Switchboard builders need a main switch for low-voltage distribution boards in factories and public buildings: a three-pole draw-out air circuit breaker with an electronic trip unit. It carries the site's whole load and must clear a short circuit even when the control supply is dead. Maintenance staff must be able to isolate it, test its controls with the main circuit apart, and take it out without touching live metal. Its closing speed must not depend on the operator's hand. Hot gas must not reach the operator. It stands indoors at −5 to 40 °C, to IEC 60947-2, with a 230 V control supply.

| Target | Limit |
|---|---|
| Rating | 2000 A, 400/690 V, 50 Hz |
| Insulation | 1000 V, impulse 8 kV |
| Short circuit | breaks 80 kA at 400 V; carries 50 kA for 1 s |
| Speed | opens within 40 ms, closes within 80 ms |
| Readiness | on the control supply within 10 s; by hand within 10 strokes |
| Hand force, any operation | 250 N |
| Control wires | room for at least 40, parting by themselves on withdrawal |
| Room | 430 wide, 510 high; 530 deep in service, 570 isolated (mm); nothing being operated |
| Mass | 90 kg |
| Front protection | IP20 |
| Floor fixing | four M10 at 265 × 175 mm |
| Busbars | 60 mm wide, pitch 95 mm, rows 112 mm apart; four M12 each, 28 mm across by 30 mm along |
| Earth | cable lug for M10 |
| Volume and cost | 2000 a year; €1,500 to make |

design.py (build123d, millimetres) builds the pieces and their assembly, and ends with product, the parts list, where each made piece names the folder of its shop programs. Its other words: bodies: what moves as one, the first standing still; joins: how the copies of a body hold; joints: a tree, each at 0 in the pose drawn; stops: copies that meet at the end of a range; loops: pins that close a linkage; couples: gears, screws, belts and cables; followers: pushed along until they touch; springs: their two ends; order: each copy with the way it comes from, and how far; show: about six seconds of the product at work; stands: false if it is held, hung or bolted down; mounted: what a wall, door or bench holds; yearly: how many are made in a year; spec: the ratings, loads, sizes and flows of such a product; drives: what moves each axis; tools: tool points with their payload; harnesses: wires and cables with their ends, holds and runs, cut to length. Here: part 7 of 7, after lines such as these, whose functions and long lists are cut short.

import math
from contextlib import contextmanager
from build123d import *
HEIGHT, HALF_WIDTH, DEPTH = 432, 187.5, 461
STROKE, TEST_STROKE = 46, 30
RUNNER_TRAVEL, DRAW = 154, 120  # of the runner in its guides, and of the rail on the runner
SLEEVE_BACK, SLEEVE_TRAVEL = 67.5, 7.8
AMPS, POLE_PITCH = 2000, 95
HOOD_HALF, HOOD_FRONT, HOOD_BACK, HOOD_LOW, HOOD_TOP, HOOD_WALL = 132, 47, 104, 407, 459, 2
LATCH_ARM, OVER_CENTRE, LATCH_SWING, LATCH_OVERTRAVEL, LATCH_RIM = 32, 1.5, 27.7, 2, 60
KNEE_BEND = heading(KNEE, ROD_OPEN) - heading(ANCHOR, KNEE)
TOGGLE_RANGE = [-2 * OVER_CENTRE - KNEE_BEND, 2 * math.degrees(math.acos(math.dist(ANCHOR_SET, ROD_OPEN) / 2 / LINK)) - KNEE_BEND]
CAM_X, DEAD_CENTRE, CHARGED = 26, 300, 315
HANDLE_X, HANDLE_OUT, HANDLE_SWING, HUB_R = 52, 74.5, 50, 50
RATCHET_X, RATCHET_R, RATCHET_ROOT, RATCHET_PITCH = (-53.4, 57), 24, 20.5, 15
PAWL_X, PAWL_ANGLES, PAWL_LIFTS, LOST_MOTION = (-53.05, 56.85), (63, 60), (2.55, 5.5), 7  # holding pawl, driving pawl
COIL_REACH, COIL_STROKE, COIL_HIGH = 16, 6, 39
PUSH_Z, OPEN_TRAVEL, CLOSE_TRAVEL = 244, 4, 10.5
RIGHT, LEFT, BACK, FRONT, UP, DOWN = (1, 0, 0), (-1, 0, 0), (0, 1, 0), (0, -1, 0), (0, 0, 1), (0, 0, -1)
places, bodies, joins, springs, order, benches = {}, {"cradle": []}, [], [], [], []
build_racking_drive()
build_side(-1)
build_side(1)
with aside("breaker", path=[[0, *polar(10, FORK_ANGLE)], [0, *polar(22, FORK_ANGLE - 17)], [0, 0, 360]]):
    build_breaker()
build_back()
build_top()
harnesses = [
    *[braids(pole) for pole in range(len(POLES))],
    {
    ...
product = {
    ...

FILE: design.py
    # Main circuit, from the board's busbars, 690 V, 2000 A a pole: upper terminal, bridge fingers, upper bar, pad, ten fingers,
    #   forty braids, their foot, lower bar through its transformer, bridge fingers, lower terminal.
    # Earth: M10 stud, base and side plates (masked under the bolts), earth spring, left cheek, deck, mechanism and plug bracket.
    # Control, from the board, 230 V 50 Hz fused at 4 A, by terminal block and blades:
    #   ways 1-2 trip unit supply; 3-5 fault signal; 6-9 alarm and load shedding; 12-14 data; 20 earth; 27-28 undervoltage release;
    #   29-30 shunt trip, through a make contact of the auxiliary switch; 31-32 closing coil, which may stay on;
    #   33-35 motor, 85 W, through its limit switch, and the "charged" lamp; 36-47 four changeover contacts; the others are spare.
    # Trip unit, from the three transformers, 0.3 A each at 2000 A: its main board shorts them whenever its store is full, and fires the trip actuator with 24 V.
    "harnesses": harnesses,
    "order": order,
    "show": [
        {"move": {"undervoltage release": COIL_STROKE, "handle": HANDLE_SWING, "charge": HANDLE_SWING - LOST_MOTION}, "seconds": 0.5},
        {"move": {"handle": 0}, "seconds": 0.35},
        {"move": {"handle": HANDLE_SWING, "charge": HANDLE_SWING - LOST_MOTION + 3 * RATCHET_PITCH}, "seconds": 0.5},
        {"move": {"handle": 0, "charge": CHARGED}, "seconds": 0.6},
        {"move": {"trip latch": -LATCH_SWING, "poles": 0}, "seconds": 0.15},
        {"move": {"undervoltage release": 0}, "seconds": 0.15},  # the ready pawl drops in
        {"move": {"close button": CLOSE_TRAVEL, "closing coil": COIL_STROKE}, "seconds": 0.25},
        {"move": {"charge": CHARGED + 10}, "seconds": 0.1},  # the stop arm throws the closing latch off
        {"move": {"charge": CHARGED + 30, "toggle": 10, "trip latch": -LATCH_SWING}, "seconds": 0.15},  # the spring lever's roller straightens the toggle
        {"move": {"charge": 358, "toggle": TOGGLE_RANGE[0], "trip latch": -LATCH_SWING}, "seconds": 0.1},
        {"move": {"charge": 360, "close button": 0, "closing coil": 0}, "seconds": 0.3},
        {"move": {"trip actuator": COIL_STROKE}, "seconds": 0.2},
        {"move": {"toggle": 2 * OVER_CENTRE - KNEE_BEND, "trip latch": -0.85 * LATCH_SWING}, "seconds": 0.05},  # the toggle breaks on its stop
        {"move": {"toggle": 0, "trip latch": 0}, "seconds": 0.15},
        {"move": {"open button": OPEN_TRAVEL, "shunt trip": COIL_STROKE}, "seconds": 0.25},
        {"move": {"open button": 0, "shunt trip": 0, "trip actuator": 0}, "seconds": 0.25},
        {"move": {"interlock sleeve": SLEEVE_TRAVEL}, "seconds": 0.2},
        {"move": {"rack": STROKE}, "seconds": 1.6, "steady": True},
        {"move": {"rack": RUNNER_TRAVEL, "left runner": DRAW, "draw": DRAW}, "seconds": 1.2},
    ],
    "stands": False,
    "mounted": ["Base-1"],
    "spec": {
        "size": [2 * HALF_WIDTH, DEPTH, HOOD_TOP],
        "grams": 75000,
        "volts": 690, "amps": AMPS, "hz": 50, "ka": 80, "bil_kv": 8, "watts_lost": 360, "ip": "IP20",  # ratings of this frame, which a type test must prove; 80 kA holds at 400 V, IP20 at the front
        "loads": [{"joint": "handle", "newtons": 250}, {"joint": "crank", "newton_metres": 10}],
        "swap": {"pull": list(FRONT), "grip": "Right rail grip-1", "release": "crank", "live": False, "tools": True},
        "mates": [["Bolt M10x35-1", "stud M10"], ["Base-1", "holes 265"], ["Rear terminal-5", "holes 28"]],
    },
}
